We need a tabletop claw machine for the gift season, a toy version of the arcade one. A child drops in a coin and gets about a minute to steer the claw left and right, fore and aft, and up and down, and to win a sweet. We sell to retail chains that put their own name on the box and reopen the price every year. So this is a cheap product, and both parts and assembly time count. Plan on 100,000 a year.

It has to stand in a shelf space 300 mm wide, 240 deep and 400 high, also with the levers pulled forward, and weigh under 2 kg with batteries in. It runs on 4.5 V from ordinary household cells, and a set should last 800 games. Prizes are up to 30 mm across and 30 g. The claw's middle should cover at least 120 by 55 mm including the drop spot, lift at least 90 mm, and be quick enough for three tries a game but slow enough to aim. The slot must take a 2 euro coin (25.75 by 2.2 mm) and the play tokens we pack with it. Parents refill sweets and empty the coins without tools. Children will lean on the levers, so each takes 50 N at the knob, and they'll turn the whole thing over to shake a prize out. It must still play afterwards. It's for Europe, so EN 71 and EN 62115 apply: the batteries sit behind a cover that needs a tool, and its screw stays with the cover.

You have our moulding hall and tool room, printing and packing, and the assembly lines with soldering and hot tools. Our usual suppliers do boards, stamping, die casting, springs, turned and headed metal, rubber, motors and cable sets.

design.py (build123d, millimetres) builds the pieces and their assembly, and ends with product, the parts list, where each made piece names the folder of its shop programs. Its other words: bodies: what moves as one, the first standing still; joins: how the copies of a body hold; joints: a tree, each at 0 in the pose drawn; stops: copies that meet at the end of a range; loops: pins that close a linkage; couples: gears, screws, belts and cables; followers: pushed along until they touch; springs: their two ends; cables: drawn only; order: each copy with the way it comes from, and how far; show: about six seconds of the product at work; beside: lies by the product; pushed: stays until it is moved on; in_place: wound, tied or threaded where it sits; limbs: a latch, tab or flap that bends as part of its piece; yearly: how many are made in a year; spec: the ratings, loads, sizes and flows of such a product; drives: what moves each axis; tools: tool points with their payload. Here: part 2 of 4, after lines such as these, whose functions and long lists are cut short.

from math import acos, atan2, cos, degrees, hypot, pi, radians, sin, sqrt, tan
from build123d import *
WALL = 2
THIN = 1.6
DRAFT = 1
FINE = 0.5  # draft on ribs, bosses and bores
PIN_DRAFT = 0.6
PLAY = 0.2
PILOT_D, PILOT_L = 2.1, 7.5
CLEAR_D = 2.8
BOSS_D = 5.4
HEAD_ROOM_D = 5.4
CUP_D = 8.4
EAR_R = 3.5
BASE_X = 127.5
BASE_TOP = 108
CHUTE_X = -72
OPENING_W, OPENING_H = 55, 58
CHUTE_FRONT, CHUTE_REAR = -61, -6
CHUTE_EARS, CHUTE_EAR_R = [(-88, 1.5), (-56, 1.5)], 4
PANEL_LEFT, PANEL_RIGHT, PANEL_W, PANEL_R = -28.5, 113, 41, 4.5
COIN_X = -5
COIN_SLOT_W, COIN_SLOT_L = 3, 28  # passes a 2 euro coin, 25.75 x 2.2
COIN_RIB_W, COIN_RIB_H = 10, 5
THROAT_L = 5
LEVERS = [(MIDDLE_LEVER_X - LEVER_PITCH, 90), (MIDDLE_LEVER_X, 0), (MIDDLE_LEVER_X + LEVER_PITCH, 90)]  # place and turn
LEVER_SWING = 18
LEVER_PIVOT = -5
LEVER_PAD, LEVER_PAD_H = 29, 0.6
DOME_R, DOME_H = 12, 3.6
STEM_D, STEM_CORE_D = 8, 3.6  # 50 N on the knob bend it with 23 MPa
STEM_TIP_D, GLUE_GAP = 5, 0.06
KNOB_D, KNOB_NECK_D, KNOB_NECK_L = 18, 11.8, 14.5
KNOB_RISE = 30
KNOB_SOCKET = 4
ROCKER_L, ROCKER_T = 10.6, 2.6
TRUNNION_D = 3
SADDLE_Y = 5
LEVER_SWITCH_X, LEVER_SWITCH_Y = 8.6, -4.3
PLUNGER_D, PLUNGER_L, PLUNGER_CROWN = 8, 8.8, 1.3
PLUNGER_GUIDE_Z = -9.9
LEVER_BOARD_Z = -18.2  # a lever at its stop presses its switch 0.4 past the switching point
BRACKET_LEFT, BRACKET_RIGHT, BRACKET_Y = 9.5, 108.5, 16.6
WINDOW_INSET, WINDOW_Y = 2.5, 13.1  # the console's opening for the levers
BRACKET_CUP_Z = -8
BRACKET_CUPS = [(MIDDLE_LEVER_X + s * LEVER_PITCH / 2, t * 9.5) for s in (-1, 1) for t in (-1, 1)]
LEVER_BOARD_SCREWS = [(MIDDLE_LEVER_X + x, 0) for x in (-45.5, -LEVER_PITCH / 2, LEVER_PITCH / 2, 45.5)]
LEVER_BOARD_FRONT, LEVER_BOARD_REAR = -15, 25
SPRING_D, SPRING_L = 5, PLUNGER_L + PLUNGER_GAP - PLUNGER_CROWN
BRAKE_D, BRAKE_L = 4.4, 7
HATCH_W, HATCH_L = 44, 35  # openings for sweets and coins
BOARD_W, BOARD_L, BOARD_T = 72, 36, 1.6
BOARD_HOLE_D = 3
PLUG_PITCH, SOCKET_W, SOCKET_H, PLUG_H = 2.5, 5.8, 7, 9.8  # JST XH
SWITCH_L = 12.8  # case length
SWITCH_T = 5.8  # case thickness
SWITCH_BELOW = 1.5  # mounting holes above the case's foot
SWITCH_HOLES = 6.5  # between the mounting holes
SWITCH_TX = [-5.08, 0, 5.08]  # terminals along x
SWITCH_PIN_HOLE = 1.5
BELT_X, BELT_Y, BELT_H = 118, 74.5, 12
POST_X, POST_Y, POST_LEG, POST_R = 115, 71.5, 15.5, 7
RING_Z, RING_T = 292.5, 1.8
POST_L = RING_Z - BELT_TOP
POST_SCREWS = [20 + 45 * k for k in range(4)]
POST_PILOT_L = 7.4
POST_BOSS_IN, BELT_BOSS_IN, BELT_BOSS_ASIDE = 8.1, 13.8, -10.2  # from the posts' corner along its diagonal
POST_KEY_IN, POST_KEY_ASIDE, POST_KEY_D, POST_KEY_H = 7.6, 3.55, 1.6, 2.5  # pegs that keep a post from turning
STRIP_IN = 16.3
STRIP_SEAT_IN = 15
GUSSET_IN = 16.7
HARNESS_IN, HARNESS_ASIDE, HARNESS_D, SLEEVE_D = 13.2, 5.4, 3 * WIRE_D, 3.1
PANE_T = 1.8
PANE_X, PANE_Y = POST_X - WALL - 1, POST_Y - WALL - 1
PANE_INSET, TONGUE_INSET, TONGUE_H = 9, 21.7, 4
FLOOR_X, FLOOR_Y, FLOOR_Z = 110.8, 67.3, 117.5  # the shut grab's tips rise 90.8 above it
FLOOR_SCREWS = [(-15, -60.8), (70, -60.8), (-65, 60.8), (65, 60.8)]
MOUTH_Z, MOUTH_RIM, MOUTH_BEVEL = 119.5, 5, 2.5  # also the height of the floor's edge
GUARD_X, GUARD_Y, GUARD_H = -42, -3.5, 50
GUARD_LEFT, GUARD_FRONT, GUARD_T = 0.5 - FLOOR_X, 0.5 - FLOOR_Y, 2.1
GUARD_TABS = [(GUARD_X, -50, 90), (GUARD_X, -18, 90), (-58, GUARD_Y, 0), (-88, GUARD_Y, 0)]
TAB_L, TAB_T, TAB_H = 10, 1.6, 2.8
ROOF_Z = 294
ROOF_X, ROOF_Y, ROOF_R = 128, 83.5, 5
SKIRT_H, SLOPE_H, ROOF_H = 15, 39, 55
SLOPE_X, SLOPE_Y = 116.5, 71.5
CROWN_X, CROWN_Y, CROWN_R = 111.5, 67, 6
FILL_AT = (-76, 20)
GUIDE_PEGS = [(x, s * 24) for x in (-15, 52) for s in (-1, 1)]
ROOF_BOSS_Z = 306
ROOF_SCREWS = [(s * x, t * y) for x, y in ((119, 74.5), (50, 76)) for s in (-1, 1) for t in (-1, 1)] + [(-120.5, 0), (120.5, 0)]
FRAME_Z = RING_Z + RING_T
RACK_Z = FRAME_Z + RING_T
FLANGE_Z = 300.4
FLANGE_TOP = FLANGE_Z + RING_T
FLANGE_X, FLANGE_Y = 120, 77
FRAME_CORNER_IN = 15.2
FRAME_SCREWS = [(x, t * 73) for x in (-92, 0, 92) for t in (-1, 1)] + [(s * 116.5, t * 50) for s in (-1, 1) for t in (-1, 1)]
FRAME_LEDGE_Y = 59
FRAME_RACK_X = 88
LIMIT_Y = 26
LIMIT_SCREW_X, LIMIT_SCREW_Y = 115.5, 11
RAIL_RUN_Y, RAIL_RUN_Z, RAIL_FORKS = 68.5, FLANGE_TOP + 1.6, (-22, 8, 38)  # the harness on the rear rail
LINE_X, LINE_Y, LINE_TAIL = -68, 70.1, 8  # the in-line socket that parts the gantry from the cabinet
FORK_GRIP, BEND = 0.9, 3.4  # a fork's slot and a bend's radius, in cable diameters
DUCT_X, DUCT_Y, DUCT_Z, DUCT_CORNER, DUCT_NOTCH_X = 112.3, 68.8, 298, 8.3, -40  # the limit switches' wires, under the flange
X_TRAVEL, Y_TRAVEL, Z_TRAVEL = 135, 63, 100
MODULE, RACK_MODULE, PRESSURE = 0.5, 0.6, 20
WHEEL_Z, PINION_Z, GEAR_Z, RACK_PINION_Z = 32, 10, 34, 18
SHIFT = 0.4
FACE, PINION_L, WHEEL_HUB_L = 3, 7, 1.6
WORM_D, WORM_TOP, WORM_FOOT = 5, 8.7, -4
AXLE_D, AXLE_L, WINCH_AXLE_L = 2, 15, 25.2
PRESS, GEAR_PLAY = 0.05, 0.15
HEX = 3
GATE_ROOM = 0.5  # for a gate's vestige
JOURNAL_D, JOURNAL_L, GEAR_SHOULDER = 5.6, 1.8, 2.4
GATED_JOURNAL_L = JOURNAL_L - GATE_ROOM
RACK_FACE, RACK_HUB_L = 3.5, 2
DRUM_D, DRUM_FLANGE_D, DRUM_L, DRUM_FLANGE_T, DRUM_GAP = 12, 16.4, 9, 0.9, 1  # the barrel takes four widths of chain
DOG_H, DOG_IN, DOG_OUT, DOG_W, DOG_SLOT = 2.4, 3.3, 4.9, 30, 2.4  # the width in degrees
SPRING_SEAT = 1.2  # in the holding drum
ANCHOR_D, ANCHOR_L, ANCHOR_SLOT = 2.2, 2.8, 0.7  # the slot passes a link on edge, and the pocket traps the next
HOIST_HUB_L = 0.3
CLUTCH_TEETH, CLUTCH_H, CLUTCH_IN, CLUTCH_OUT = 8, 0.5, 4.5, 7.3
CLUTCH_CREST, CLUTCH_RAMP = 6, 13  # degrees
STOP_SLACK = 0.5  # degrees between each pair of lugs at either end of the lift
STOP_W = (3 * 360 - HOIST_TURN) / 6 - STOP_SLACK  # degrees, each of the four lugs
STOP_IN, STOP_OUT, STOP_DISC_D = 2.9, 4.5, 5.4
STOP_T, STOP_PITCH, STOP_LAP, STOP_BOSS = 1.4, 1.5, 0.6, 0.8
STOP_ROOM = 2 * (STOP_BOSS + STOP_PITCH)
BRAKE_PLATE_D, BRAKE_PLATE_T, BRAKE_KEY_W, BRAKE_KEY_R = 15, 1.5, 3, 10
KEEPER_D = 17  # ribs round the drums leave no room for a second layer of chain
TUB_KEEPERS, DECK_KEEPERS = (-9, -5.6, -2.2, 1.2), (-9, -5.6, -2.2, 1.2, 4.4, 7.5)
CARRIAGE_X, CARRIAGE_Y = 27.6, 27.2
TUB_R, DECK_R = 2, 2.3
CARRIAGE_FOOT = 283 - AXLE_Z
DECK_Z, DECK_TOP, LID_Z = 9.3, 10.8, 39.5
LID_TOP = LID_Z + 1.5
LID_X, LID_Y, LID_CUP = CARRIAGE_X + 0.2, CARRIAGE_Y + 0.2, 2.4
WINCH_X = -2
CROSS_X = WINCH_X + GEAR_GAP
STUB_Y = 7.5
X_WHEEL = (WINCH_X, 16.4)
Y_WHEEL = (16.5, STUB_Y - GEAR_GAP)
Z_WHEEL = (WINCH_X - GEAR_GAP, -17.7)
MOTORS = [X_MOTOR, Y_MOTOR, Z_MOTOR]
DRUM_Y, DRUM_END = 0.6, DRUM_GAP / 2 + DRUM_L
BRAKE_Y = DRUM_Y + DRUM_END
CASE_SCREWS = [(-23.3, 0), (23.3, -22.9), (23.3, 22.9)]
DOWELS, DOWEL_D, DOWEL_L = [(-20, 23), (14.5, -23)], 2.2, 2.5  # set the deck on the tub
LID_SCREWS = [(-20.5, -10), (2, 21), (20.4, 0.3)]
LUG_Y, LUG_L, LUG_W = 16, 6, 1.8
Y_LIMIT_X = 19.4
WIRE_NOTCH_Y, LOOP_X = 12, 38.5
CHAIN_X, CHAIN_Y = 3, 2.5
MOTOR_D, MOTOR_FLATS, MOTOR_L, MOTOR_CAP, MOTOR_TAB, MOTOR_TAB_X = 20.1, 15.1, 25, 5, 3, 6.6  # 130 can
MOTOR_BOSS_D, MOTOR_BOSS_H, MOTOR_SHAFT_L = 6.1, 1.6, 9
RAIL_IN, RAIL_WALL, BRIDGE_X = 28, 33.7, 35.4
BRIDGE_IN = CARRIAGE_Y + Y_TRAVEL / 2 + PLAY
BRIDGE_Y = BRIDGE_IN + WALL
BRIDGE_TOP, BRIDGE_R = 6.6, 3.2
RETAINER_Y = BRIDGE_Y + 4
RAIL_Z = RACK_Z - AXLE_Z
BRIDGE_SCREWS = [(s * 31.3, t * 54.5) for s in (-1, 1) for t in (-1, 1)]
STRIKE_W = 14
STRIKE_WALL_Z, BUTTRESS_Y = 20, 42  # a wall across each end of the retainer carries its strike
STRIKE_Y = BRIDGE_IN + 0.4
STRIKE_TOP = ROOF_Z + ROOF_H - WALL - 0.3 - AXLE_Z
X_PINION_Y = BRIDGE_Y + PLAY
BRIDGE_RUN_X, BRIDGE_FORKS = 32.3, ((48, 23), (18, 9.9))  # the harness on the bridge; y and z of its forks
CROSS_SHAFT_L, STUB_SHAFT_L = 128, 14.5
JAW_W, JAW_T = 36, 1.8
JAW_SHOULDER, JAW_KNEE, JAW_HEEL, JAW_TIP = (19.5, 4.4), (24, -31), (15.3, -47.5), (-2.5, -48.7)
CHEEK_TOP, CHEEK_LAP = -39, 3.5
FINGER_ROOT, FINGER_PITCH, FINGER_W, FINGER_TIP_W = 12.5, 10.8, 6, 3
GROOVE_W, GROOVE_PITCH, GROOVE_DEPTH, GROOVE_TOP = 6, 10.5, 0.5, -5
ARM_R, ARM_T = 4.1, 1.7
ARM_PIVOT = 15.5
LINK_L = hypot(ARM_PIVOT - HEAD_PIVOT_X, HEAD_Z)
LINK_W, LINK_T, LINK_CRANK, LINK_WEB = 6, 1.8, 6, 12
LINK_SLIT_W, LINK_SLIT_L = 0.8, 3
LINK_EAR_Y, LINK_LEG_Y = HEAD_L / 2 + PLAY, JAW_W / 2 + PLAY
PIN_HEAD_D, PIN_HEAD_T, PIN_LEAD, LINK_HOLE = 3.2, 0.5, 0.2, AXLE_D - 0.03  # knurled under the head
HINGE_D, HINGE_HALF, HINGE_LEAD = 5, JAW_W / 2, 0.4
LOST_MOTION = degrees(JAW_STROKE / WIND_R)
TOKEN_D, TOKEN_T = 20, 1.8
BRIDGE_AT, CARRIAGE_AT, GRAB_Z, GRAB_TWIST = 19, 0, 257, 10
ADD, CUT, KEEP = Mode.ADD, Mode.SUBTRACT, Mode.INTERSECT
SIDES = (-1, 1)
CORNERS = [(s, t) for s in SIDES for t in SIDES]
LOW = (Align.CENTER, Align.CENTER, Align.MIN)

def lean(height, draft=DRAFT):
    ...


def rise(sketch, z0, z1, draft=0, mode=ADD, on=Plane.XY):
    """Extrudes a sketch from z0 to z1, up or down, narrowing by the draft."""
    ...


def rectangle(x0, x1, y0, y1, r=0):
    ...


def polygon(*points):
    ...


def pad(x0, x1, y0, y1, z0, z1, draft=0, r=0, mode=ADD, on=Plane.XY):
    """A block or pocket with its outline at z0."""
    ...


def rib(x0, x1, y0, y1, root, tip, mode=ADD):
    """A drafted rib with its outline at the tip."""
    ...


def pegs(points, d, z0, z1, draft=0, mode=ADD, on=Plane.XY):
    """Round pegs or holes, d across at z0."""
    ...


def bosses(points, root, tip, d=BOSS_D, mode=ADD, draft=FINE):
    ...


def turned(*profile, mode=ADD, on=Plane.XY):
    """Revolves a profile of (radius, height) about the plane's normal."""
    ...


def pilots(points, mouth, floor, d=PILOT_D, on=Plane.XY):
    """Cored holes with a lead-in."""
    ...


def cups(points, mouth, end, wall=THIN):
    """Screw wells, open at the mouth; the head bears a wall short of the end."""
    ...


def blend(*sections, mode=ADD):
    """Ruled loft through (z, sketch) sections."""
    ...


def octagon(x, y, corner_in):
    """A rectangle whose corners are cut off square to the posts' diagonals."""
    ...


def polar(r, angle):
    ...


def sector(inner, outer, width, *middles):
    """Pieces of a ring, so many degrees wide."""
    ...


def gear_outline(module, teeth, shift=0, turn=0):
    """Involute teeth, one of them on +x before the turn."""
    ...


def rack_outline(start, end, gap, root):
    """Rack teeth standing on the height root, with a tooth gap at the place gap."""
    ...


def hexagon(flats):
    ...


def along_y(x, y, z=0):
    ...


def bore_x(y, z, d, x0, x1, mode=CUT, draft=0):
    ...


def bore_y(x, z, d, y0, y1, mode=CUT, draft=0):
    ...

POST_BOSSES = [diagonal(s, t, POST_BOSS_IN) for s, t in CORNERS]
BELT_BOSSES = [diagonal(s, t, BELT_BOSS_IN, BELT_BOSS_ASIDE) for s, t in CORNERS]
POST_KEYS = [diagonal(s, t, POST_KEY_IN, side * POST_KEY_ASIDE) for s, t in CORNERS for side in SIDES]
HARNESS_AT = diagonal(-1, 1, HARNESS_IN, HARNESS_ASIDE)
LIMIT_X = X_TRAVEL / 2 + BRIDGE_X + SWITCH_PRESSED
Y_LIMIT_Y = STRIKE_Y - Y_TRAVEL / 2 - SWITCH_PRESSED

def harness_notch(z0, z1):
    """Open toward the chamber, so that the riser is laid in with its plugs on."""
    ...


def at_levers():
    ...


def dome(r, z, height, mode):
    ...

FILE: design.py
def make_panel():
    y, deck = PANEL_W / 2, THIN + LEVER_PAD_H
    slot = (deck + DOME_H - 1.4 - LEVER_PIVOT) * tan(radians(LEVER_SWING)) + STEM_D / 2 / cos(radians(LEVER_SWING))
    with BuildSketch() as hump:
        with BuildLine():
            ThreePointArc((0.5 - y, THIN + 0.8), (0, COIN_RIB_H), (y - 0.5, THIN + 0.8))
            Polyline((y - 0.5, THIN + 0.8), (y - 0.4, 1), (0.4 - y, 1), (0.5 - y, THIN + 0.8))
        make_face()
    with BuildPart() as coin_rib:
        rise(hump.sketch, COIN_X - COIN_RIB_W / 2, COIN_X + COIN_RIB_W / 2, on=Plane.YZ)
        pad(COIN_X - COIN_RIB_W / 2, COIN_X + COIN_RIB_W / 2, -y - 2, y + 2, 1, 8, 3, mode=KEEP)
    with BuildPart() as panel:
        pad(PANEL_LEFT, PANEL_RIGHT, -y, y, 0, THIN, DRAFT, PANEL_R)
        fillet(panel.edges().group_by(Axis.Z)[-1], 0.6)
        add(coin_rib.part)
        pad(COIN_X - COIN_SLOT_W / 2 - 1.4, COIN_X + COIN_SLOT_W / 2 + 1.4, -COIN_SLOT_L / 2 - 1.4, COIN_SLOT_L / 2 + 1.4, 0, -THROAT_L, FINE)
        pad(COIN_X - COIN_SLOT_W / 2 - 0.12, COIN_X + COIN_SLOT_W / 2 + 0.12, -COIN_SLOT_L / 2 - 0.12, COIN_SLOT_L / 2 + 0.12, COIN_RIB_H, -THROAT_L, FINE, mode=CUT)
        with at_levers():
            pad(-LEVER_PAD / 2, LEVER_PAD / 2, -LEVER_PAD / 2, LEVER_PAD / 2, THIN, deck, 30, 5)
            dome(DOME_R, deck, DOME_H, ADD)
            dome(DOME_R - 1, 0, DOME_H + 0.4, CUT)
            for s in SIDES:
                rib(-3.5, 3.5, s * SADDLE_Y, s * (SADDLE_Y + THIN), 3.6, LEVER_PIVOT)
            bore_y(0, LEVER_PIVOT, TRUNNION_D + PLAY, -10, 10)
            pad(-slot, slot, -STEM_D / 2 - PLAY, STEM_D / 2 + PLAY, 0, 8, r=STEM_D / 2, mode=CUT)
        for x, s in ((BRACKET_LEFT, 1), (BRACKET_RIGHT, -1)):  # spigots in the console's opening
            pad(x + s * (WINDOW_INSET + 0.1), x + s * (WINDOW_INSET + 1.3), 0.1 - WINDOW_Y, WINDOW_Y - 0.1, 0, -2.5, r=0.5)
        bosses(BRACKET_CUPS, 0, BRACKET_CUP_Z)
        pilots(BRACKET_CUPS, BRACKET_CUP_Z, 0)
    return panel.part


def make_lever():
    shoulder = KNOB_RISE - KNOB_SOCKET
    with BuildPart() as lever:
        pad(-ROCKER_L, ROCKER_L, -2, 2, 0, -ROCKER_T)
        pad(-STEM_D / 2 - 0.2, STEM_D / 2 + 0.2, PLAY - SADDLE_Y, SADDLE_Y - PLAY, 0, -ROCKER_T)
        bore_y(0, 0, TRUNNION_D, -SADDLE_Y - WALL, SADDLE_Y + WALL, ADD)
        bore_y(0, 0, TRUNNION_D + 1.2, PLAY - SADDLE_Y, SADDLE_Y - PLAY, ADD)
        tip = (STEM_TIP_D - GLUE_GAP) / 2
        turned((0, 0), (STEM_D / 2, 0), (STEM_D / 2 - lean(shoulder, FINE), shoulder), (tip, shoulder), (tip - lean(6.5, PIN_DRAFT), shoulder + 6.5), (tip - 0.45, shoulder + 7), (0, shoulder + 7))
        pegs([(0, 0)], STEM_CORE_D, -ROCKER_T, shoulder - WALL, FINE, CUT)
    return lever.part


def make_knob():
    r, neck = KNOB_D / 2, (KNOB_NECK_D / 2, -KNOB_NECK_L)
    touch = polar(r, atan2(neck[1], neck[0]) + acos(r / hypot(*neck)))
    with BuildPart() as knob:
        with BuildSketch(Plane.XZ):
            with BuildLine():
                ThreePointArc(touch, (r, 0), (0, r))
                Polyline((0, r), (0, -KNOB_NECK_L), neck, touch)
            make_face()
        revolve(axis=Axis.Z)
        turned((0, -KNOB_NECK_L), (neck[0] - 0.9, -KNOB_NECK_L), (neck[0] - 1.2, 5.4), (STEM_TIP_D / 2 + 1.2, 5.4), (STEM_TIP_D / 2 + 1.05, -KNOB_SOCKET), (0, -KNOB_SOCKET), mode=CUT)
        turned((0, -KNOB_SOCKET), (STEM_TIP_D / 2 + 0.3, -KNOB_SOCKET), (STEM_TIP_D / 2, 0.3 - KNOB_SOCKET), (STEM_TIP_D / 2 - lean(6.4 + KNOB_SOCKET, PIN_DRAFT), 6.4), (0, 6.4), mode=CUT)
    return knob.part


def make_plunger():
    """Presses on the lever's flat foot and brings it back to the middle."""
    with BuildPart() as plunger:
        pegs([(0, 0)], PLUNGER_D, -PLUNGER_L, 0, FINE)
        fillet(plunger.edges().group_by(Axis.Z)[-1], 0.3)
        pegs([(0, 0)], SPRING_D + 0.5, -PLUNGER_L, -PLUNGER_CROWN, FINE, CUT)
    return plunger.part


def make_lever_bracket():
    floor = LEVER_BOARD_Z + THIN
    with BuildPart() as bracket:
        pad(BRACKET_LEFT, BRACKET_RIGHT, -BRACKET_Y, BRACKET_Y, LEVER_BOARD_Z, floor, r=1)
        for s in SIDES:
            rib(BRACKET_LEFT + 1.5, BRACKET_RIGHT - 1.5, s * (BRACKET_Y - 1.8), s * (BRACKET_Y - 0.2), floor, -WALL)
        with at_levers():
            bosses([(0, 0)], floor, PLUNGER_GUIDE_Z, PLUNGER_D + 2.8)
            for s in SIDES:
                rib(-3.5, 3.5, s * SADDLE_Y, s * (SADDLE_Y + THIN), floor, LEVER_PIVOT)
                pad(s * LEVER_SWITCH_X - SWITCH_T / 2 - 0.15, s * LEVER_SWITCH_X + SWITCH_T / 2 + 0.15, LEVER_SWITCH_Y - SWITCH_L / 2 - PLAY, LEVER_SWITCH_Y + SWITCH_L / 2 + PLAY, LEVER_BOARD_Z, floor, mode=CUT)
            bore_y(0, LEVER_PIVOT, TRUNNION_D + PLAY, -10, 10)
            pegs([(0, 0)], PLUNGER_D + PLAY, LEVER_BOARD_Z, PLUNGER_GUIDE_Z, FINE, CUT)  # plunger and spring go in from behind, and the board shuts them in
        cups(BRACKET_CUPS, LEVER_BOARD_Z, BRACKET_CUP_Z)
        bosses(LEVER_BOARD_SCREWS, floor, LEVER_BOARD_Z + PILOT_L)
        pilots(LEVER_BOARD_SCREWS, LEVER_BOARD_Z, LEVER_BOARD_Z + PILOT_L)
    return bracket.part


def lever_switch_places():
    """The six changeover switches, in the panel's coordinates."""
    upright = [Plane(origin=(s * LEVER_SWITCH_X - SWITCH_T / 2, LEVER_SWITCH_Y, LEVER_BOARD_Z + SWITCH_BELOW), x_dir=(0, 1, 0), z_dir=(1, 0, 0)).location for s in SIDES]
    return [Pos(x, 0) * Rot(0, 0, turn) * place for x, turn in LEVERS for place in upright]


def lever_switch_pins():
    return [[tuple((place * Pos(x, 0, SWITCH_T / 2)).position)[:2] for x in SWITCH_TX] for place in lever_switch_places()]


def make_lever_board():
    with BuildPart() as board:
        pad(BRACKET_LEFT, BRACKET_RIGHT, LEVER_BOARD_FRONT, LEVER_BOARD_REAR, 0, BOARD_T)
        pegs(LEVER_BOARD_SCREWS, BOARD_HOLE_D, 0, BOARD_T, mode=CUT)
        pegs([pin for switch in lever_switch_pins() for pin in switch], SWITCH_PIN_HOLE, 0, BOARD_T, mode=CUT)
    return board.part


def make_spring(d, length, wire):
    with BuildPart() as spring:
        Cylinder(d / 2, length, align=LOW)
        Cylinder(d / 2 - wire, length, align=LOW, mode=CUT)
    return spring.part


def make_token():
    with BuildPart() as token:
        pegs([(0, 0)], TOKEN_D, 0, TOKEN_T)
        chamfer(token.edges().filter_by(GeomType.CIRCLE), 0.25)
        for face, depth in ((0, 0.25), (TOKEN_T, TOKEN_T - 0.25)):
            pegs([(0, 0)], TOKEN_D - 2.6, face, depth, 30, CUT)
    return token.part


# Chamber


def make_floor():
    x0, x1, under = CHUTE_X - OPENING_W / 2, CHUTE_X + OPENING_W / 2, FLOOR_Z - WALL

    def mouth(more, r):
        return rectangle(x0 - more, x1 + more, CHUTE_FRONT - more, CHUTE_REAR + more, r)

    with BuildPart() as floor:
        rise(octagon(FLOOR_X, FLOOR_Y, GUSSET_IN + 0.3), BASE_TOP, MOUTH_Z, FINE)
        with BuildPart(mode=KEEP):
            pad(-BASE_X, BASE_X, -BASE_X, BASE_X, BASE_TOP, MOUTH_Z)
            rise(octagon(FLOOR_X - THIN, FLOOR_Y - THIN, GUSSET_IN + 0.3 + THIN), MOUTH_Z, FLOOR_Z, FINE, CUT)  # the edge stays up behind the panes' tongues
            blend((FLOOR_Z, mouth(MOUTH_RIM + MOUTH_BEVEL, 3)), (MOUTH_Z, mouth(MOUTH_RIM, 2)))
        with BuildPart(mode=CUT):
            rise(octagon(FLOOR_X - THIN, FLOOR_Y - THIN, GUSSET_IN + 0.3 + THIN), BASE_TOP, under, FINE)
            rise(mouth(WALL, 6), under, BASE_TOP, FINE, CUT)
        bosses(FLOOR_SCREWS + CHUTE_EARS, under, BASE_TOP)
        rise(mouth(0.1, 5), MOUTH_Z, BASE_TOP, FINE, CUT)
        pilots(FLOOR_SCREWS + CHUTE_EARS, BASE_TOP, under + 0.4)
        with Locations(*[Pos(x, y) * Rot(0, 0, turn) for x, y, turn in GUARD_TABS]):
            pad(-TAB_L / 2 - 0.1, TAB_L / 2 + 0.1, -TAB_T / 2 - 0.05, TAB_T / 2 + 0.05, MOUTH_Z, MOUTH_Z - TAB_H - 0.1, mode=CUT)
    return floor.part


def make_guard():
    t = GUARD_T / 2
    with BuildPart() as guard:
        rise(polygon((GUARD_LEFT, GUARD_Y - t), (GUARD_X - t, GUARD_Y - t), (GUARD_X - t, GUARD_FRONT), (GUARD_X + t, GUARD_FRONT), (GUARD_X + t, GUARD_Y + t), (GUARD_LEFT, GUARD_Y + t)), 0, GUARD_H, FINE)
        top = guard.edges().group_by(Axis.Z)[-1]
        fillet([top.sort_by(Axis.X)[0], top.sort_by(Axis.Y)[0]], 4)
        with Locations(*[Pos(x, y) * Rot(0, 0, turn) for x, y, turn in GUARD_TABS]):
            pad(-TAB_L / 2, TAB_L / 2, -TAB_T / 2, TAB_T / 2, 0, -TAB_H)
    return guard.part


def pane_opening():
    return octagon(PANE_X + PANE_T / 2 + PLAY, PANE_Y + PANE_T / 2 + PLAY, GUSSET_IN)


def make_belt():
    under = BELT_H - WALL
    with BuildPart() as belt:
        pad(-BELT_X, BELT_X, -BELT_Y, BELT_Y, 0, BELT_H, DRAFT, 3.5)
        chamfer(belt.edges().group_by(Axis.Z)[-1], 1.2)
        pad(WALL - BELT_X, BELT_X - WALL, WALL - BELT_Y, BELT_Y - WALL, 0, under, DRAFT, 1.5, CUT)
        rise(pane_opening(), under, BELT_H, mode=CUT)
        bosses(BELT_BOSSES, under, 0, BOSS_D - 0.2)
        pilots(BELT_BOSSES, 0, under + 0.4)
        pegs(POST_BOSSES, CLEAR_D, under, BELT_H, mode=CUT)
        pegs(POST_KEYS, POST_KEY_D, BELT_H, BELT_H + POST_KEY_H, 5)
        harness_notch(under, BELT_H)
    return belt.part


def make_post():
    """y runs up the post, z in along the diagonal from the corner."""
    leg, wall = POST_LEG / sqrt(2), WALL / sqrt(2)
    with BuildSketch() as section:
        add(polygon((0, 0), (leg, leg), (leg - wall, leg + wall), (0, 2 * wall), (wall - leg, leg + wall), (-leg, leg)))
        outer, inner = section.vertices().sort_by(Axis.Y)[:2]
        fillet(outer, POST_R)
        fillet(section.vertices().sort_by_distance(inner)[0], POST_R - WALL)
    root, seat, screws = POST_R * (sqrt(2) - 1) + 1.3, STRIP_SEAT_IN - 1.4, [(0, y) for y in POST_SCREWS]
    with BuildPart() as post:
        rise(section.sketch, 0, -POST_L, on=Plane.XZ)
        bosses(screws, root, seat, BOSS_D - 0.2)
        pilots(screws, seat, root + 0.8)
        for y0, y1 in ((-1, 8.5), (POST_L - 8.5, POST_L + 1)):
            pad(-BOSS_D / 2, BOSS_D / 2, y0, y1, root, POST_BOSS_IN + BOSS_D / 2, FINE)
        pad(-20, 20, 0, POST_L, 0, 20, mode=KEEP)
        pilots([(0, 0)], 0, POST_PILOT_L, on=along_y(0, 0, POST_BOSS_IN))
        pilots([(0, 0)], POST_L, POST_L - POST_PILOT_L, on=along_y(0, 0, POST_BOSS_IN))
    return post.part


def make_strip():
    back, screws = STRIP_IN - THIN, [(0, y) for y in POST_SCREWS]
    edge = back - (WALL + 0.1 + PANE_T + 0.05) * sqrt(2)
    with BuildPart() as strip:
        rise(polygon((-edge, back), (edge, back), (edge + 1, back + 1), (edge + 0.4, STRIP_IN), (-edge - 0.4, STRIP_IN), (-edge - 1, back + 1)), -0.1, 0.1 - POST_L, on=Plane.XZ)
        pegs(screws, 7.6, back, STRIP_SEAT_IN - 1.4, DRAFT)
        pegs(screws, HEAD_ROOM_D, STRIP_IN, STRIP_SEAT_IN, DRAFT, CUT)
        pegs(screws, CLEAR_D, STRIP_IN, 0, mode=CUT)
    return strip.part


def pane(half):
    with BuildPart() as part:
        with BuildSketch():
            add(rectangle(PANE_INSET - half, half - PANE_INSET, 0, POST_L - 0.1))
            add(rectangle(TONGUE_INSET - half, half - TONGUE_INSET, -TONGUE_H, POST_L + TONGUE_H, 1.5))
        extrude(amount=PANE_T / 2, both=True)
    return part.part


def make_long_pane():
    return pane(POST_X)


def make_short_pane():
    return pane(POST_Y)


def make_head_ring():
    x, y = ROOF_X - WALL - PLAY, ROOF_Y - WALL - PLAY
    with BuildPart() as ring:
        pad(-x, x, -y, y, 0, RING_T, r=ROOF_R - WALL)
        rise(pane_opening(), 0, RING_T, mode=CUT)
        cups(ROOF_SCREWS, 0, ROOF_BOSS_Z - RING_Z)
        bosses(FRAME_SCREWS, RING_T, FLANGE_Z - RING_Z)
        pilots(FRAME_SCREWS, FLANGE_Z - RING_Z, 0.9)
        pegs(POST_BOSSES, CLEAR_D, 0, RING_T, mode=CUT)
        pegs(POST_KEYS, POST_KEY_D, 0, -POST_KEY_H, 5)
        harness_notch(0, RING_T)
    return ring.part


def roof_body(inset=0):
    """The roof's outside, or the room that lies so far inside it."""
    def outline(x, y, less, r):
        return rectangle(less - x, x - less, less - y, y - less, r)

    drop, ledge = lean(SKIRT_H), SLOPE_H - inset
    with BuildPart() as crown:
        pad(inset - CROWN_X, CROWN_X - inset, inset - CROWN_Y, CROWN_Y - inset, ledge, ROOF_H - inset, 2, CROWN_R - inset)
        fillet(crown.edges().group_by(Axis.Z)[-1], 4 - inset)
    with BuildPart() as body:
        pad(inset - ROOF_X, ROOF_X - inset, inset - ROOF_Y, ROOF_Y - inset, 0, SKIRT_H, DRAFT, ROOF_R - inset)
        blend((SKIRT_H, outline(ROOF_X, ROOF_Y, inset + drop, ROOF_R - inset - drop)), (ledge, outline(SLOPE_X, SLOPE_Y, 0.65 * inset, ROOF_R - inset)))
        add(crown.part)
    return body.part


def make_roof():
    seat, ceiling = ROOF_BOSS_Z - ROOF_Z, ROOF_H - WALL
    with BuildPart() as room:
        add(roof_body(WALL))
        bosses(ROOF_SCREWS, SLOPE_H, seat, BOSS_D - 0.2, CUT)
    with BuildPart() as roof:
        add(roof_body())
        add(room.part, mode=CUT)
        pilots(ROOF_SCREWS, seat, seat + 13.5)
        with Locations(FILL_AT):
            pad(-HATCH_W / 2, HATCH_W / 2, -HATCH_L / 2, HATCH_L / 2, ceiling, ROOF_H, r=2, mode=CUT)
            pegs(GUIDE_PEGS, 1.6, ceiling, ceiling - 2.6)
    return roof.part


# Gantry


def at_limits():
    """The frame's two limit switches; +x points away from the bridge."""
    return [Pos(0, LIMIT_Y) * Rot(0, 0, turn) for turn in (0, 180)]


def fork(root, z, d):
    """Grips the harness, which runs along y at the height z."""
    r = d / 2
    rib(-r - 1.2, r + 1.2, -0.8, 0.8, root, z + r)
    pad(-FORK_GRIP * r, FORK_GRIP * r, -2, 2, z + r, z - r, mode=CUT)


def make_top_frame():
    stop = X_TRAVEL / 2 + BRIDGE_X
    with BuildPart() as frame:
        pad(-FLANGE_X, FLANGE_X, -FLANGE_Y, FLANGE_Y, FLANGE_Z, FLANGE_TOP, r=4)
        rise(octagon(FLOOR_X, FLOOR_Y, FRAME_CORNER_IN), FLANGE_Z, FRAME_Z, DRAFT)
        rise(octagon(FLOOR_X - THIN, FLOOR_Y - THIN, FRAME_CORNER_IN + THIN), FLANGE_TOP, RACK_Z, DRAFT, CUT)
        rise(octagon(FLOOR_X - THIN - 1.5, FRAME_LEDGE_Y, FRAME_CORNER_IN + THIN + 0.5), RACK_Z, FRAME_Z, mode=CUT)
        teeth = rack_outline(-FRAME_RACK_X, FRAME_RACK_X, BRIDGE_AT + CROSS_X, RACK_Z)
        for s in SIDES:
            rise(teeth, s * (X_PINION_Y + 0.1), s * (FLOOR_Y - 1), on=Plane.XZ)
        with Locations(*at_limits()):
            pad(stop - 0.02, FLOOR_X - 0.5, -9, 9, FRAME_Z, FLANGE_TOP, FINE)
            pad(stop + THIN, FLOOR_X - THIN - 0.4, THIN - 9, 9 - THIN, FRAME_Z, FLANGE_Z, FINE, mode=CUT)
            pegs([(LIMIT_X, s * SWITCH_HOLES / 2) for s in SIDES], 1.9, FLANGE_TOP, FLANGE_TOP + 3)
            bosses([(LIMIT_SCREW_X, s * LIMIT_SCREW_Y) for s in SIDES], FLANGE_TOP, FLANGE_TOP + SWITCH_T)
            pilots([(LIMIT_SCREW_X, s * LIMIT_SCREW_Y) for s in SIDES], FLANGE_TOP + SWITCH_T, FLANGE_Z)
        with Locations(*[Pos(x, RAIL_RUN_Y) * Rot(0, 0, 90) for x in RAIL_FORKS]):
            fork(FLANGE_TOP, RAIL_RUN_Z, HARNESS_D)
        pegs(FRAME_SCREWS, CLEAR_D, FLANGE_Z, FLANGE_TOP, mode=CUT)
        pegs(ROOF_SCREWS, CUP_D + 0.8, FLANGE_Z, FLANGE_TOP, mode=CUT)
        for s in SIDES:  # cradle of the in-line socket
            rib(LINE_X - SOCKET_H + 1, LINE_X + LINE_TAIL - 1, LINE_Y + s * (SOCKET_W / 2 + 0.1), LINE_Y + s * (SOCKET_W / 2 + 1.3), FLANGE_TOP, FLANGE_TOP + 6)
        for x, y, w in ((*HARNESS_AT, HARNESS_D + 0.7), (DUCT_NOTCH_X, DUCT_Y + 1.8, 6)):  # wires are laid in from the edge
            pad(x - w / 2, x + w / 2, y - w / 2, FLANGE_Y + 3, FLANGE_Z, FLANGE_TOP, r=1.6, mode=CUT)
    return frame.part


def make_switch_cover():
    with BuildPart() as cover:
        pad(-EAR_R, EAR_R, -LIMIT_SCREW_Y - EAR_R, LIMIT_SCREW_Y + EAR_R, 0, THIN, r=1.5)
        pad(LIMIT_X - 4.8 - LIMIT_SCREW_X, 0, -8, 8, 0, THIN, r=1)
        for s in SIDES:
            pad(LIMIT_X - 4.5 - LIMIT_SCREW_X, LIMIT_X + 1.5 - LIMIT_SCREW_X, s * (SWITCH_L / 2 + PLAY), s * 7.8, 0, -3)
        pegs([(0, s * LIMIT_SCREW_Y) for s in SIDES], CLEAR_D, 0, THIN, mode=CUT)
    return cover.part


def make_bridge():
    under, slot = RAIL_Z - RING_T, JOURNAL_D + PLAY
    with BuildPart() as bridge:
        pad(-BRIDGE_X, BRIDGE_X, -BRIDGE_Y, BRIDGE_Y, BRIDGE_TOP, RAIL_Z, FINE, BRIDGE_R)
        pad(0.3 - BRIDGE_X, BRIDGE_X - 0.3, PLAY - FRAME_LEDGE_Y, FRAME_LEDGE_Y - PLAY, RAIL_Z, under, r=1)
        pad(-RAIL_WALL - 0.1, RAIL_WALL + 0.1, -BRIDGE_IN - 0.1, BRIDGE_IN + 0.1, BRIDGE_TOP, RAIL_Z, FINE, 1.6, CUT)
        pad(-RAIL_IN, RAIL_IN, -BRIDGE_Y, BRIDGE_Y, RAIL_Z, under, mode=CUT)
        rise(rack_outline(STUB_Y - Y_TRAVEL / 2 - 8, STUB_Y + Y_TRAVEL / 2 + 8, STUB_Y + CARRIAGE_AT, RAIL_Z), CARRIAGE_X + PLAY + RACK_HUB_L, RAIL_WALL + 0.5, on=Plane.YZ)
        bosses(BRIDGE_SCREWS, RAIL_Z, BRIDGE_TOP)
        pilots(BRIDGE_SCREWS, BRIDGE_TOP, RAIL_Z)
        bore_y(CROSS_X, 0, slot, -70, 70)
        rise(polygon((CROSS_X - slot / 2, 0), (CROSS_X + slot / 2, 0), (CROSS_X + slot / 2 + 0.5, BRIDGE_TOP), (CROSS_X - slot / 2 - 0.5, BRIDGE_TOP)), -70, 70, mode=CUT, on=Plane.XZ)
    return bridge.part

def make_retainer():
    top, slot = BRIDGE_TOP + THIN, JOURNAL_D + PLAY
    with BuildPart() as retainer:
        pad(0.1 - BRIDGE_X, BRIDGE_X - 0.1, -RETAINER_Y, RETAINER_Y, BRIDGE_TOP, top, r=BRIDGE_R)
        pad(-RAIL_IN - 0.4, RAIL_IN + 0.4, -BRIDGE_IN - 0.1, BRIDGE_IN + 0.1, BRIDGE_TOP, top, mode=CUT)
        with Locations(Rot(0, 0, 0), Rot(0, 0, 180)):  # strikes for the carriage's switches, which also bear under the roof
            pad(Y_LIMIT_X - STRIKE_W / 2, Y_LIMIT_X + STRIKE_W / 2, STRIKE_Y - lean(LID_Z - 3 - top, FINE), STRIKE_Y + 2, top, STRIKE_TOP, FINE)
            rib(0.4 - BRIDGE_X, BRIDGE_X - 0.4, STRIKE_Y + 0.1, STRIKE_Y + 1.7, top, STRIKE_WALL_Z)
            with BuildPart(mode=Mode.PRIVATE) as gussets:
                for s in SIDES:
                    rib(Y_LIMIT_X + s * 4 - 0.6, Y_LIMIT_X + s * 4 + 0.6, STRIKE_Y + 1, RETAINER_Y - 0.5, top, STRIKE_TOP - 6)
                rise(polygon((STRIKE_Y, top), (RETAINER_Y - 0.5, top), (RETAINER_Y - 0.5, STRIKE_WALL_Z), (STRIKE_Y + 1.5, STRIKE_TOP - 7), (STRIKE_Y, STRIKE_TOP - 7)), 0, 30, mode=KEEP, on=Plane.YZ)
            add(gussets.part)
            with BuildPart(mode=Mode.PRIVATE) as buttresses:  # bring the wall's moment past the screws
                for s in SIDES:
                    rib(s * (BRIDGE_X - 1.45), s * (BRIDGE_X - 0.3), BUTTRESS_Y, STRIKE_Y + 1, top, STRIKE_WALL_Z)
                rise(polygon((BUTTRESS_Y, top), (STRIKE_Y + 2, top), (STRIKE_Y + 2, STRIKE_WALL_Z), (STRIKE_Y - 5, STRIKE_WALL_Z)), -40, 40, mode=KEEP, on=Plane.YZ)
            add(buttresses.part)
        for s in SIDES:  # tongues that close the shaft's bearings
            with BuildPart():
                rib(CROSS_X - 5, CROSS_X + 5, s * (BRIDGE_IN + 0.2), s * (BRIDGE_Y - 0.1), BRIDGE_TOP, 1)
                rise(polygon((CROSS_X - slot / 2 + 0.1, 0), (CROSS_X + slot / 2 - 0.1, 0), (CROSS_X + slot / 2 + 0.4, BRIDGE_TOP), (CROSS_X - slot / 2 - 0.4, BRIDGE_TOP)), -70, 70, mode=KEEP, on=Plane.XZ)
                bore_y(CROSS_X, 0, slot, -70, 70)
                pad(0, 20, -70, 70, 0, 2, mode=CUT)
        for y, z in BRIDGE_FORKS:
            with Locations((BRIDGE_RUN_X, y)):
                fork(top, z, SLEEVE_D)
        pegs(BRIDGE_SCREWS, CLEAR_D, BRIDGE_TOP, top, mode=CUT)
    return retainer.part


def hex_shaft(length):
    with BuildPart() as shaft:
        rise(hexagon(HEX), 0, length)
    return shaft.part


def make_cross_shaft():
    return hex_shaft(CROSS_SHAFT_L)


def make_stub_shaft():
    return hex_shaft(STUB_SHAFT_L)


def axle_profile(length):
    r = AXLE_D / 2
    return [(0, 0), (r - PIN_LEAD, 0), (r, PIN_LEAD), (r, length - PIN_LEAD), (r - PIN_LEAD, length), (0, length)]


def make_axle(length):
    """Knurled where its gear sits."""
    with BuildPart() as axle:
        turned(*axle_profile(length))
    return axle.part


def make_rack_pinion():
    with BuildPart() as pinion:
        rise(gear_outline(RACK_MODULE, RACK_PINION_Z, turn=90), 0, RACK_FACE)
        pegs([(0, 0)], JOURNAL_D, 0, -RACK_HUB_L)
        rise(hexagon(HEX - PRESS), -RACK_HUB_L, RACK_FACE, mode=CUT)
        turned((0, -RACK_HUB_L), (2, -RACK_HUB_L), (1.4, 0.6 - RACK_HUB_L), (0, 0.6 - RACK_HUB_L), mode=CUT)
    return pinion.part


def make_output_gear():
    with BuildPart() as gear:
        rise(gear_outline(MODULE, GEAR_Z, -SHIFT, 180 / GEAR_Z), 0, FACE)
        pegs([(0, 0)], JOURNAL_D, -GATED_JOURNAL_L, FACE + GEAR_SHOULDER + JOURNAL_L)
        pegs([(0, 0)], JOURNAL_D + 1.6, FACE, FACE + GEAR_SHOULDER)
        rise(hexagon(HEX + GEAR_PLAY), -GATED_JOURNAL_L, FACE + GEAR_SHOULDER + JOURNAL_L, mode=CUT)
    return gear.part


def make_worm_wheel():
    with BuildPart() as wheel:
        rise(gear_outline(MODULE, WHEEL_Z), -FACE / 2, FACE / 2)
        rise(gear_outline(MODULE, PINION_Z, SHIFT), FACE / 2, FACE / 2 + PINION_L)
        pegs([(0, 0)], 4.4, -FACE / 2, -FACE / 2 - WHEEL_HUB_L)
        pegs([(0, 0)], AXLE_D - PRESS, -FACE / 2 - WHEEL_HUB_L, FACE / 2 + PINION_L, mode=CUT)
    return wheel.part


def make_worm():
    """Single start, right hand; a gap lies on +x at z = 0."""
    lead, slope = pi * MODULE, tan(radians(PRESSURE))
    root, past = WORM_D / 2 - 1.25 * MODULE, WORM_D / 2 + MODULE + 0.1
    half = lead / 4 + 0.03
    narrow, wide = half - 1.25 * MODULE * slope, half + (MODULE + 0.1) * slope
    groove = sweep(Plane.XZ * polygon((root, -narrow), (past, -wide), (past, wide), (root, narrow)), Wire(Edge.make_helix(lead, lead, WORM_D / 2)), is_frenet=True)
    with BuildPart() as worm:
        pegs([(0, 0)], WORM_D + 2 * MODULE, WORM_FOOT, WORM_TOP)
        for k in range(round(WORM_FOOT / lead) - 1, round(WORM_TOP / lead) + 1):
            add(Pos(0, 0, k * lead) * groove, mode=CUT, clean=False)
        pegs([(0, 0)], AXLE_D - PRESS, WORM_FOOT, WORM_TOP, mode=CUT)
        pegs([(0, 0)], AXLE_D + 0.4, WORM_TOP, WORM_TOP - 0.5, 30, CUT)
    return worm.part


def clutch_teeth(face, turn):
    """A ring of face teeth, ramped both ways."""
    def section(half, inset):
        return polygon(*[(x, s * x * tan(radians(half))) for x, s in ((CLUTCH_IN + inset, -1), (CLUTCH_OUT - inset, -1), (CLUTCH_OUT - inset, 1), (CLUTCH_IN + inset, 1))])

    with BuildPart(mode=Mode.PRIVATE) as tooth:
        blend((face, section(CLUTCH_CREST / 2 + CLUTCH_RAMP, 0)), (face + CLUTCH_H, section(CLUTCH_CREST / 2, 0.1)))
    with PolarLocations(0, CLUTCH_TEETH, turn):
        add(tooth.part)


def make_hoist_gear():
    with BuildPart() as gear:
        rise(gear_outline(MODULE, GEAR_Z, -SHIFT, 180 / GEAR_Z), -FACE, 0)
        pegs([(0, 0)], 5, -FACE, -FACE - HOIST_HUB_L)
        clutch_teeth(0, 0)
        pegs([(0, 0)], AXLE_D - PRESS, -FACE - HOIST_HUB_L, 0, mode=CUT)
    return gear.part


def drum(seat):
    """Chain drum; z = 0 faces the other drum and seats the spring."""
    r, flange, t = DRUM_D / 2, DRUM_FLANGE_D / 2, DRUM_FLANGE_T
    turned((0, 0), (flange, 0), (flange, t - 0.1), (r, t), (r, DRUM_L - t), (flange, DRUM_L - t + 0.1), (flange, DRUM_L), (0, DRUM_L))
    pegs([(0, 0)], BRAKE_D + 0.4, 0, seat, FINE, CUT)


def anchor(r, z0, z1):
    """Holds a chain's last link; the next piece on the axle shuts the pocket."""
    pegs([(-r, 0)], ANCHOR_D, z0, z1, mode=CUT)
    pad(-DRUM_FLANGE_D, -r, -ANCHOR_SLOT / 2, ANCHOR_SLOT / 2, z0, z1, mode=CUT)


def make_holding_drum():
    floor = DRUM_L - STOP_ROOM
    with BuildPart() as part:
        drum(SPRING_SEAT)
        rise(sector(DOG_IN - PLAY, DOG_OUT + PLAY, DOG_W + LOST_MOTION, 90, 270), 0, DOG_SLOT, mode=CUT)
        bosses([(0, 0)], DRUM_L, floor, 2 * (STOP_OUT + PLAY), CUT)  # room for the stop washers; the ring round it is the brake's face
        pegs([(0, 0)], STOP_DISC_D - 1.4, floor, floor + STOP_BOSS)
        rise(sector(STOP_IN, DRUM_D / 2 - 1, STOP_W, 0), floor, floor + STOP_PITCH)
        pegs([(0, 0)], AXLE_D + PLAY, 0, DRUM_L, mode=CUT)
        anchor(4.1, 0, ANCHOR_L)
    return part.part


def make_closing_drum():
    with BuildPart() as part:
        drum(BRAKE_L - DRUM_GAP - SPRING_SEAT)
        rise(sector(DOG_IN, DOG_OUT, DOG_W, LOST_MOTION / 2 + 90, LOST_MOTION / 2 + 270), 0, -DOG_H)
        pegs([(0, 0)], 7, DRUM_L, DRUM_L - 1, DRAFT, CUT)
        clutch_teeth(DRUM_L, 180 / CLUTCH_TEETH)
        pegs([(0, 0)], AXLE_D + PLAY, 0, DRUM_L, mode=CUT)
        anchor(3.2, DRUM_L, DRUM_L - ANCHOR_L)
    return part.part


def make_stop_washer():
    """Its lug stands out on both sides, and meets the lugs of its neighbours."""
    with BuildPart() as washer:
        pegs([(0, 0)], STOP_DISC_D, -STOP_T / 2, STOP_T / 2)
        pad(-STOP_IN, GATE_ROOM - STOP_DISC_D / 2, -STOP_IN, STOP_IN, -STOP_T / 2, STOP_T / 2, mode=CUT)  # a flat keeps the gate under the passing lugs
        rise(sector(2, STOP_OUT, STOP_W, 0), -STOP_T / 2, STOP_T / 2)
        rise(sector(STOP_IN, STOP_OUT, STOP_W, 0), -STOP_T / 2 - STOP_LAP, STOP_T / 2 + STOP_LAP)
        pegs([(0, 0)], AXLE_D + PLAY, -STOP_T / 2, STOP_T / 2, mode=CUT)
    return washer.part


def make_brake_plate():
    """The holding drum rubs on z = 0; the axle's head lies in the back, and the key stands in the tub."""
    with BuildPart() as plate:
        pegs([(0, 0)], BRAKE_PLATE_D, 0, BRAKE_PLATE_T)
        pad(-BRAKE_KEY_R, 0, -BRAKE_KEY_W / 2, BRAKE_KEY_W / 2, 0, BRAKE_PLATE_T)
        pegs([(0, 0)], STOP_DISC_D, 0, -STOP_BOSS)
        rise(sector(STOP_IN, STOP_OUT, STOP_W, -3 * (STOP_W + STOP_SLACK)), 0, -STOP_PITCH)
        pegs([(0, 0)], PIN_HEAD_D + 0.4, BRAKE_PLATE_T, WINCH_HEAD_Y - BRAKE_Y, mode=CUT)
        pegs([(0, 0)], AXLE_D + GEAR_PLAY, -STOP_BOSS, BRAKE_PLATE_T, mode=CUT)
    return plate.part


HUB_END = FACE / 2 + WHEEL_HUB_L + PLAY
PINION_END = FACE / 2 + PINION_L + PLAY
X_GEAR_Y = CARRIAGE_Y - THIN - 0.15 - GEAR_SHOULDER - FACE
Y_GEAR_X = CARRIAGE_X - THIN - 0.15 - GEAR_SHOULDER - FACE
STUB_END = Y_GEAR_X - JOURNAL_L
HOIST_GEAR_Y = DRUM_Y - DRUM_END - CLUTCH_H
WHEEL_AXLE_Z = -HUB_END - 1.4
WINCH_HEAD_Y = BRAKE_Y + BRAKE_PLATE_T - PIN_HEAD_T - 0.1


def bearing_ribs(root, keepers):
    """The ribs of the tub or of the deck; each ends in the axles' plane or at the drums' circle."""
    x, y = Z_WHEEL
    rib(x - 2.5, x + 2.5, y - HUB_END - THIN, y - HUB_END, root, 0)
    rib(x - 2.5, x + 2.5, y + PINION_END, y + PINION_END + THIN, root, 0)
    thrust = HOIST_GEAR_Y - FACE - HOIST_HUB_L - 0.12
    rib(WINCH_X - 6.5, WINCH_X + 4.7, thrust - 1.4, thrust, root, 0)
    for x in keepers:
        tip = sqrt(max((KEEPER_D / 2) ** 2 - (abs(x) - 0.4) ** 2, 0)) * root / abs(root)  # blunt, where the drums' circle would leave a feather edge
        rib(WINCH_X + x - 0.6, WINCH_X + x + 0.6, DRUM_Y - DRUM_END, BRAKE_Y + 1, root, tip)
    x, y = X_WHEEL
    rib(x - BRAKE_PLATE_D / 2 - 1.3, x + BRAKE_PLATE_D / 2 + 1.3, BRAKE_Y + 0.4, y - HUB_END, root, 0)  # also the brake plate's seat
    rib(x - 2, x + 2, y + PINION_END, CARRIAGE_Y - 1, root, 0)
    rib(CROSS_X - 4.5, CROSS_X + 4.5, X_GEAR_Y - PLAY - THIN, X_GEAR_Y - PLAY, root, 0)
    x, y = Y_WHEEL
    rib(x - HUB_END - THIN, x - HUB_END, y - 2.5, y + 2.5, root, 0)
    rib(x + PINION_END, CARRIAGE_X - 1, y - 2, y + 2, root, 0)
    rib(Y_GEAR_X - PLAY - THIN, Y_GEAR_X - PLAY, STUB_Y - 4.5, STUB_Y + 4.5, root, 0)
    rib(STUB_END - PLAY - 1.2, Y_GEAR_X - 1, STUB_Y - 1.5, STUB_Y + 1.5, root, 0)  # end stop of the stub shaft


def bearing_saddles():
    axle, journal = AXLE_D + GEAR_PLAY, JOURNAL_D + GEAR_PLAY
    bore_y(Z_WHEEL[0], 0, axle, -24, 0)
    bore_y(WINCH_X, 0, axle, -16, CARRIAGE_Y + 1)
    bore_y(WINCH_X, 0, KEEPER_D, HOIST_GEAR_Y, BRAKE_Y + 0.2)
    bore_y(WINCH_X, 0, BRAKE_PLATE_D + 0.1, BRAKE_Y, BRAKE_Y + BRAKE_PLATE_T + 0.1)
    bore_x(Y_WHEEL[1], 0, axle, CROSS_X + 1, CARRIAGE_X + 1)
    bore_y(CROSS_X, 0, journal, X_GEAR_Y - 3, CARRIAGE_Y + 1)
    bore_y(CROSS_X, 0, HEX / cos(pi / 6) + PLAY, -CARRIAGE_Y - 1, 0)
    bore_x(STUB_Y, 0, journal, STUB_END - PLAY, CARRIAGE_X + 1)


def case_blocks(half, root):
    """Blocks for the case's screws and dowels, grown to the walls."""
    for x, y in DOWELS:
        rib(x - 1.9, x + 1.9, y - 1.9 * y / abs(y), (CARRIAGE_Y - 1) * y / abs(y), root, 0)
    for x, y in CASE_SCREWS:
        s, t = x / abs(x), y / abs(y or 1)
        rib(x - s * half, s * (CARRIAGE_X - 1), *((y - t * half, t * (CARRIAGE_Y - 1)) if y else (-half, half)), root, 0)


def make_carriage_tub():
    floor = CARRIAGE_FOOT + THIN
    with BuildPart() as tub:
        pad(-CARRIAGE_X, CARRIAGE_X, -CARRIAGE_Y, CARRIAGE_Y, 0, CARRIAGE_FOOT, DRAFT, TUB_R)
        fillet(tub.edges().group_by(Axis.Z)[0], 1)
        for s, t in CORNERS:  # lugs that slide on the bridge's rails
            pad(s * (CARRIAGE_X - 1), s * (CARRIAGE_X + PLAY + LUG_W), t * LUG_Y - LUG_L / 2, t * LUG_Y + LUG_L / 2, 0, RAIL_Z, DRAFT)
        pad(THIN - CARRIAGE_X, CARRIAGE_X - THIN, THIN - CARRIAGE_Y, CARRIAGE_Y - THIN, 0, floor, DRAFT, 0.8, CUT)
        bearing_ribs(floor, TUB_KEEPERS)
        case_blocks(2.4, floor)
        bearing_saddles()
        pad(WINCH_X - BRAKE_KEY_W / 2 - 0.05, WINCH_X + BRAKE_KEY_W / 2 + 0.05, BRAKE_Y - 0.2, BRAKE_Y + BRAKE_PLATE_T + 0.1, 0, -BRAKE_KEY_R - PLAY, mode=CUT)
        pilots(CASE_SCREWS, 0, floor)
        pilots(DOWELS, 0, floor, DOWEL_D)
        pad(CHAIN_X - 2, CHAIN_X + 1.6, DRUM_Y - DRUM_END + DRUM_FLANGE_T, BRAKE_Y - DRUM_FLANGE_T, CARRIAGE_FOOT, floor, r=1.7, mode=CUT)  # the chains hang free from every turn
    return tub.part


def at_motors():
    return Locations(*[Pos(x, y) * Rot(0, 0, turn) for x, y, turn in MOTORS])


def make_carriage_deck():
    x, y = CARRIAGE_X + lean(LID_Z, FINE), CARRIAGE_Y + lean(LID_Z, FINE)
    with BuildPart() as deck:
        pad(-x, x, -y, y, LID_Z, 0, FINE, DECK_R)
        pad(THIN - x, x - THIN, THIN - y, y - THIN, LID_Z, DECK_TOP, FINE, 0.8, CUT)
        pad(THIN - CARRIAGE_X, CARRIAGE_X - THIN, THIN - CARRIAGE_Y, CARRIAGE_Y - THIN, 0, DECK_Z, FINE, 0.8, CUT)
        bearing_ribs(DECK_Z, DECK_KEEPERS)
        bearing_saddles()
        for place, back in zip(at_motors().local_locations, (1.9, 1.3, 1.9)):
            with Locations(place):  # ribs keep the cans from turning
                pad(-4, 4, MOTOR_FLATS / 2 + 0.1, MOTOR_FLATS / 2 + back, DECK_TOP, DECK_TOP + 3)
                pegs([(0, 0)], MOTOR_BOSS_D + 0.1, DECK_Z, DECK_TOP, mode=CUT)
        case_blocks(4, DECK_Z)
        with Locations(*DOWELS):
            turned((0, 0), (DOWEL_D / 2, 0), (DOWEL_D / 2 - lean(DOWEL_L, PIN_DRAFT), 0.4 - DOWEL_L), (DOWEL_D / 2 - 0.4, -DOWEL_L), (0, -DOWEL_L))
        bosses(CASE_SCREWS, DECK_TOP, THIN, HEAD_ROOM_D, CUT)
        pegs(CASE_SCREWS, CLEAR_D, 0, THIN, mode=CUT)
        seat = LID_Z - LID_CUP
        bosses(LID_SCREWS, DECK_TOP, seat)
        pegs(LID_SCREWS, 3.2, DECK_Z, seat - PILOT_L, FINE, CUT)
        pilots(LID_SCREWS, seat, seat - PILOT_L)
        with Locations(Rot(0, 0, 0), Rot(0, 0, 180)):
            pad(Y_LIMIT_X - SWITCH_L / 2 - 0.25, Y_LIMIT_X + SWITCH_L / 2 + 0.25, CARRIAGE_Y - 3, CARRIAGE_Y + 2, LID_Z, LID_Z - SWITCH_T, FINE, mode=CUT)
        pad(CARRIAGE_X - 3, CARRIAGE_X + 2, WIRE_NOTCH_Y - 1.8, WIRE_NOTCH_Y + 1.8, LID_Z, LID_Z - 3.8, FINE, mode=CUT)
    return deck.part


def make_carriage_lid():
    can = DECK_TOP + MOTOR_L
    with BuildPart() as lid:
        pad(-LID_X, LID_X, -LID_Y, LID_Y, LID_Z, LID_TOP, r=2.2)
        with at_motors():  # sockets that hold the motors down by their rear bearings
            bosses([(0, 0)], LID_Z, can, MOTOR_BOSS_D + 2.6)
            bosses([(0, 0)], can, LID_Z, MOTOR_BOSS_D + 0.1, CUT)
        bosses(LID_SCREWS, LID_Z, LID_Z - LID_CUP, CUP_D - 0.4)
        bosses(LID_SCREWS, LID_TOP, LID_TOP - LID_CUP, HEAD_ROOM_D, CUT)
        pegs(LID_SCREWS, CLEAR_D, LID_TOP, LID_Z - LID_CUP, mode=CUT)
        pegs([(s * (Y_LIMIT_X + t * SWITCH_HOLES / 2), s * Y_LIMIT_Y) for s, t in CORNERS], 2 + PRESS, LID_Z, LID_Z - 3)
    return lid.part


# Grab


def jaw_back(inset):
    """The jaw's back, from shoulder to tip, drawn in by so much."""
    points = [Vector(*p) for p in (JAW_SHOULDER, JAW_KNEE, JAW_HEEL, JAW_TIP)]
    normals = [Vector((b - a).Y, -(b - a).X).normalized() for a, b in zip(points, points[1:])]
    moves = [Vector(1 / normals[0].X, 0), *((a + b) / (1 + a.dot(b)) for a, b in zip(normals, normals[1:])), Vector(0.7, 1 / normals[-1].Y)]
    return [tuple(p + m * inset)[:2] for p, m in zip(points, moves)]


def jaw(fingers, arm_y, lap):
    """A jaw that opens toward +x; its cheeks end on a slant that crosses the middle by lap."""
    back, inside, y = jaw_back(0), jaw_back(JAW_T), JAW_W / 2

    def wedge(outer, thick, mode):
        """What lies between two faces that are drafted toward the hinge."""
        drop = lean(40, FINE)
        for s in SIDES:
            rise(polygon((25, s * outer), (-15, s * (outer - drop)), (-15, s * (outer - thick + drop)), (25, s * (outer - thick))), -60, 10, mode=mode)

    def between_faces(sketch, outer, thick):
        with BuildPart() as walls:
            wedge(outer, thick, ADD)
            rise(sketch, -y - 1, y + 1, mode=KEEP, on=Plane.XZ)
        add(walls.part)

    with BuildSketch() as arm:
        add(polygon((0, ARM_R), (0, -ARM_R), (JAW_SHOULDER[0] + 0.3, -JAW_SHOULDER[1]), (JAW_SHOULDER[0] - 0.8, JAW_SHOULDER[1] - 0.05)))
        Circle(ARM_R)
    mid = jaw_back(JAW_T / 2)
    toe = 0.05 + JAW_TIP[0] * lap / CHEEK_LAP
    end = (toe, JAW_HEEL[1] + (JAW_TIP[1] - JAW_HEEL[1]) * (JAW_HEEL[0] - toe) / (JAW_HEEL[0] - JAW_TIP[0]))
    with BuildPart() as part:
        rise(polygon(*back, *inside[::-1]), -y, y, on=Plane.XZ)
        with BuildPart(mode=KEEP):  # the width, and the fingers in plan
            rise(polygon((25, -y), (25, y), (FINGER_ROOT, y - lean(25 - FINGER_ROOT, FINE)), (FINGER_ROOT, lean(25 - FINGER_ROOT, FINE) - y)), -60, 10)
            for middle in fingers:
                rise(polygon((FINGER_ROOT + 1, middle - FINGER_W / 2), (FINGER_ROOT + 1, middle + FINGER_W / 2), (JAW_TIP[0], middle + FINGER_TIP_W / 2), (JAW_TIP[0], middle - FINGER_TIP_W / 2)), -60, -40)
            rise(polygon((25, -y), (25, y), (-15, y - lean(40, FINE)), (-15, lean(40, FINE) - y)), -60, 10, mode=KEEP)
        for k in (-1, 0, 1):
            with BuildPart(mode=CUT):
                outer, floor = jaw_back(-1), jaw_back(GROOVE_DEPTH)
                rise(polygon(*outer[:3], *floor[2::-1]), -GROOVE_PITCH * k - GROOVE_W / 2, -GROOVE_PITCH * k + GROOVE_W / 2, on=Plane.XZ)
                pad(0, 30, -y, y, GROOVE_TOP, 10, mode=CUT)
        between_faces(polygon(mid[1], back[2], end, (lap + 0.05, CHEEK_TOP)), y, ARM_T + 0.1)
        between_faces(arm.sketch, arm_y, ARM_T + 0.1)
        bore_y(0, 0, HINGE_D + PLAY, -y, y)
        bore_y(ARM_PIVOT, 0, AXLE_D + PLAY, -y, y)
    return part.part


def make_right_jaw():
    return jaw([k * FINGER_PITCH for k in (-1.5, -0.5, 0.5, 1.5)], JAW_W / 2, CHEEK_LAP)


def make_left_jaw():
    return jaw([k * FINGER_PITCH for k in (-1, 0, 1)], JAW_W / 2 - ARM_T - 0.1, -CHEEK_LAP)


def make_grab_link():
    """Hangs from its upper pin toward -z; +x is its outer side."""
    r = LINK_W / 2
    with BuildPart() as link:
        for s in SIDES:
            ear, leg = (s * LINK_EAR_Y, s * (LINK_EAR_Y + LINK_T)), (s * LINK_LEG_Y, s * (LINK_LEG_Y + LINK_T))
            bore_y(0, 0, LINK_W, *ear, ADD)
            pad(-r, r, *ear, 0, -LINK_CRANK - LINK_T)
            pad(-r, r, ear[0], leg[1], -LINK_CRANK, -LINK_CRANK - LINK_T)
            pad(-r, r, *leg, -LINK_CRANK, -LINK_L)
            bore_y(0, -LINK_L, LINK_W, *leg, ADD)
        chamfer([e for e in link.edges().filter_by(Axis.X) if abs(e.center().Z + LINK_CRANK) < 0.01 and abs(e.center().Y) > LINK_LEG_Y], 1.2)
        pad(r - THIN, r, -LINK_EAR_Y - 1, LINK_EAR_Y + 1, -LINK_CRANK + 1.5, -LINK_CRANK - 1)
        pad(r - THIN, r, -LINK_LEG_Y - 1, LINK_LEG_Y + 1, -LINK_CRANK - 1, -LINK_WEB)
        ear, leg, step = LINK_EAR_Y + 0.08, LINK_LEG_Y + 0.08, 0.08 - LINK_CRANK - LINK_T
        rise(polygon((-ear, 5), (-ear, step), (-leg, step), (-leg, -30), (leg, -30), (leg, step), (ear, step), (ear, 5)), -r, r - THIN, DRAFT, CUT, Plane.YZ)
        for s in SIDES:  # slits in the web, beside each ear and each leg
            for y, z0, z1 in ((LINK_EAR_Y, 0, 1.5 - LINK_CRANK - LINK_SLIT_L), (LINK_LEG_Y, LINK_SLIT_L - LINK_WEB, -LINK_L)):
                pad(-r, r, s * (y - LINK_SLIT_W), s * y, z0, z1, mode=CUT)
        for z in (0, -LINK_L):
            bore_y(0, z, LINK_HOLE, -JAW_W, JAW_W)
    return link.part
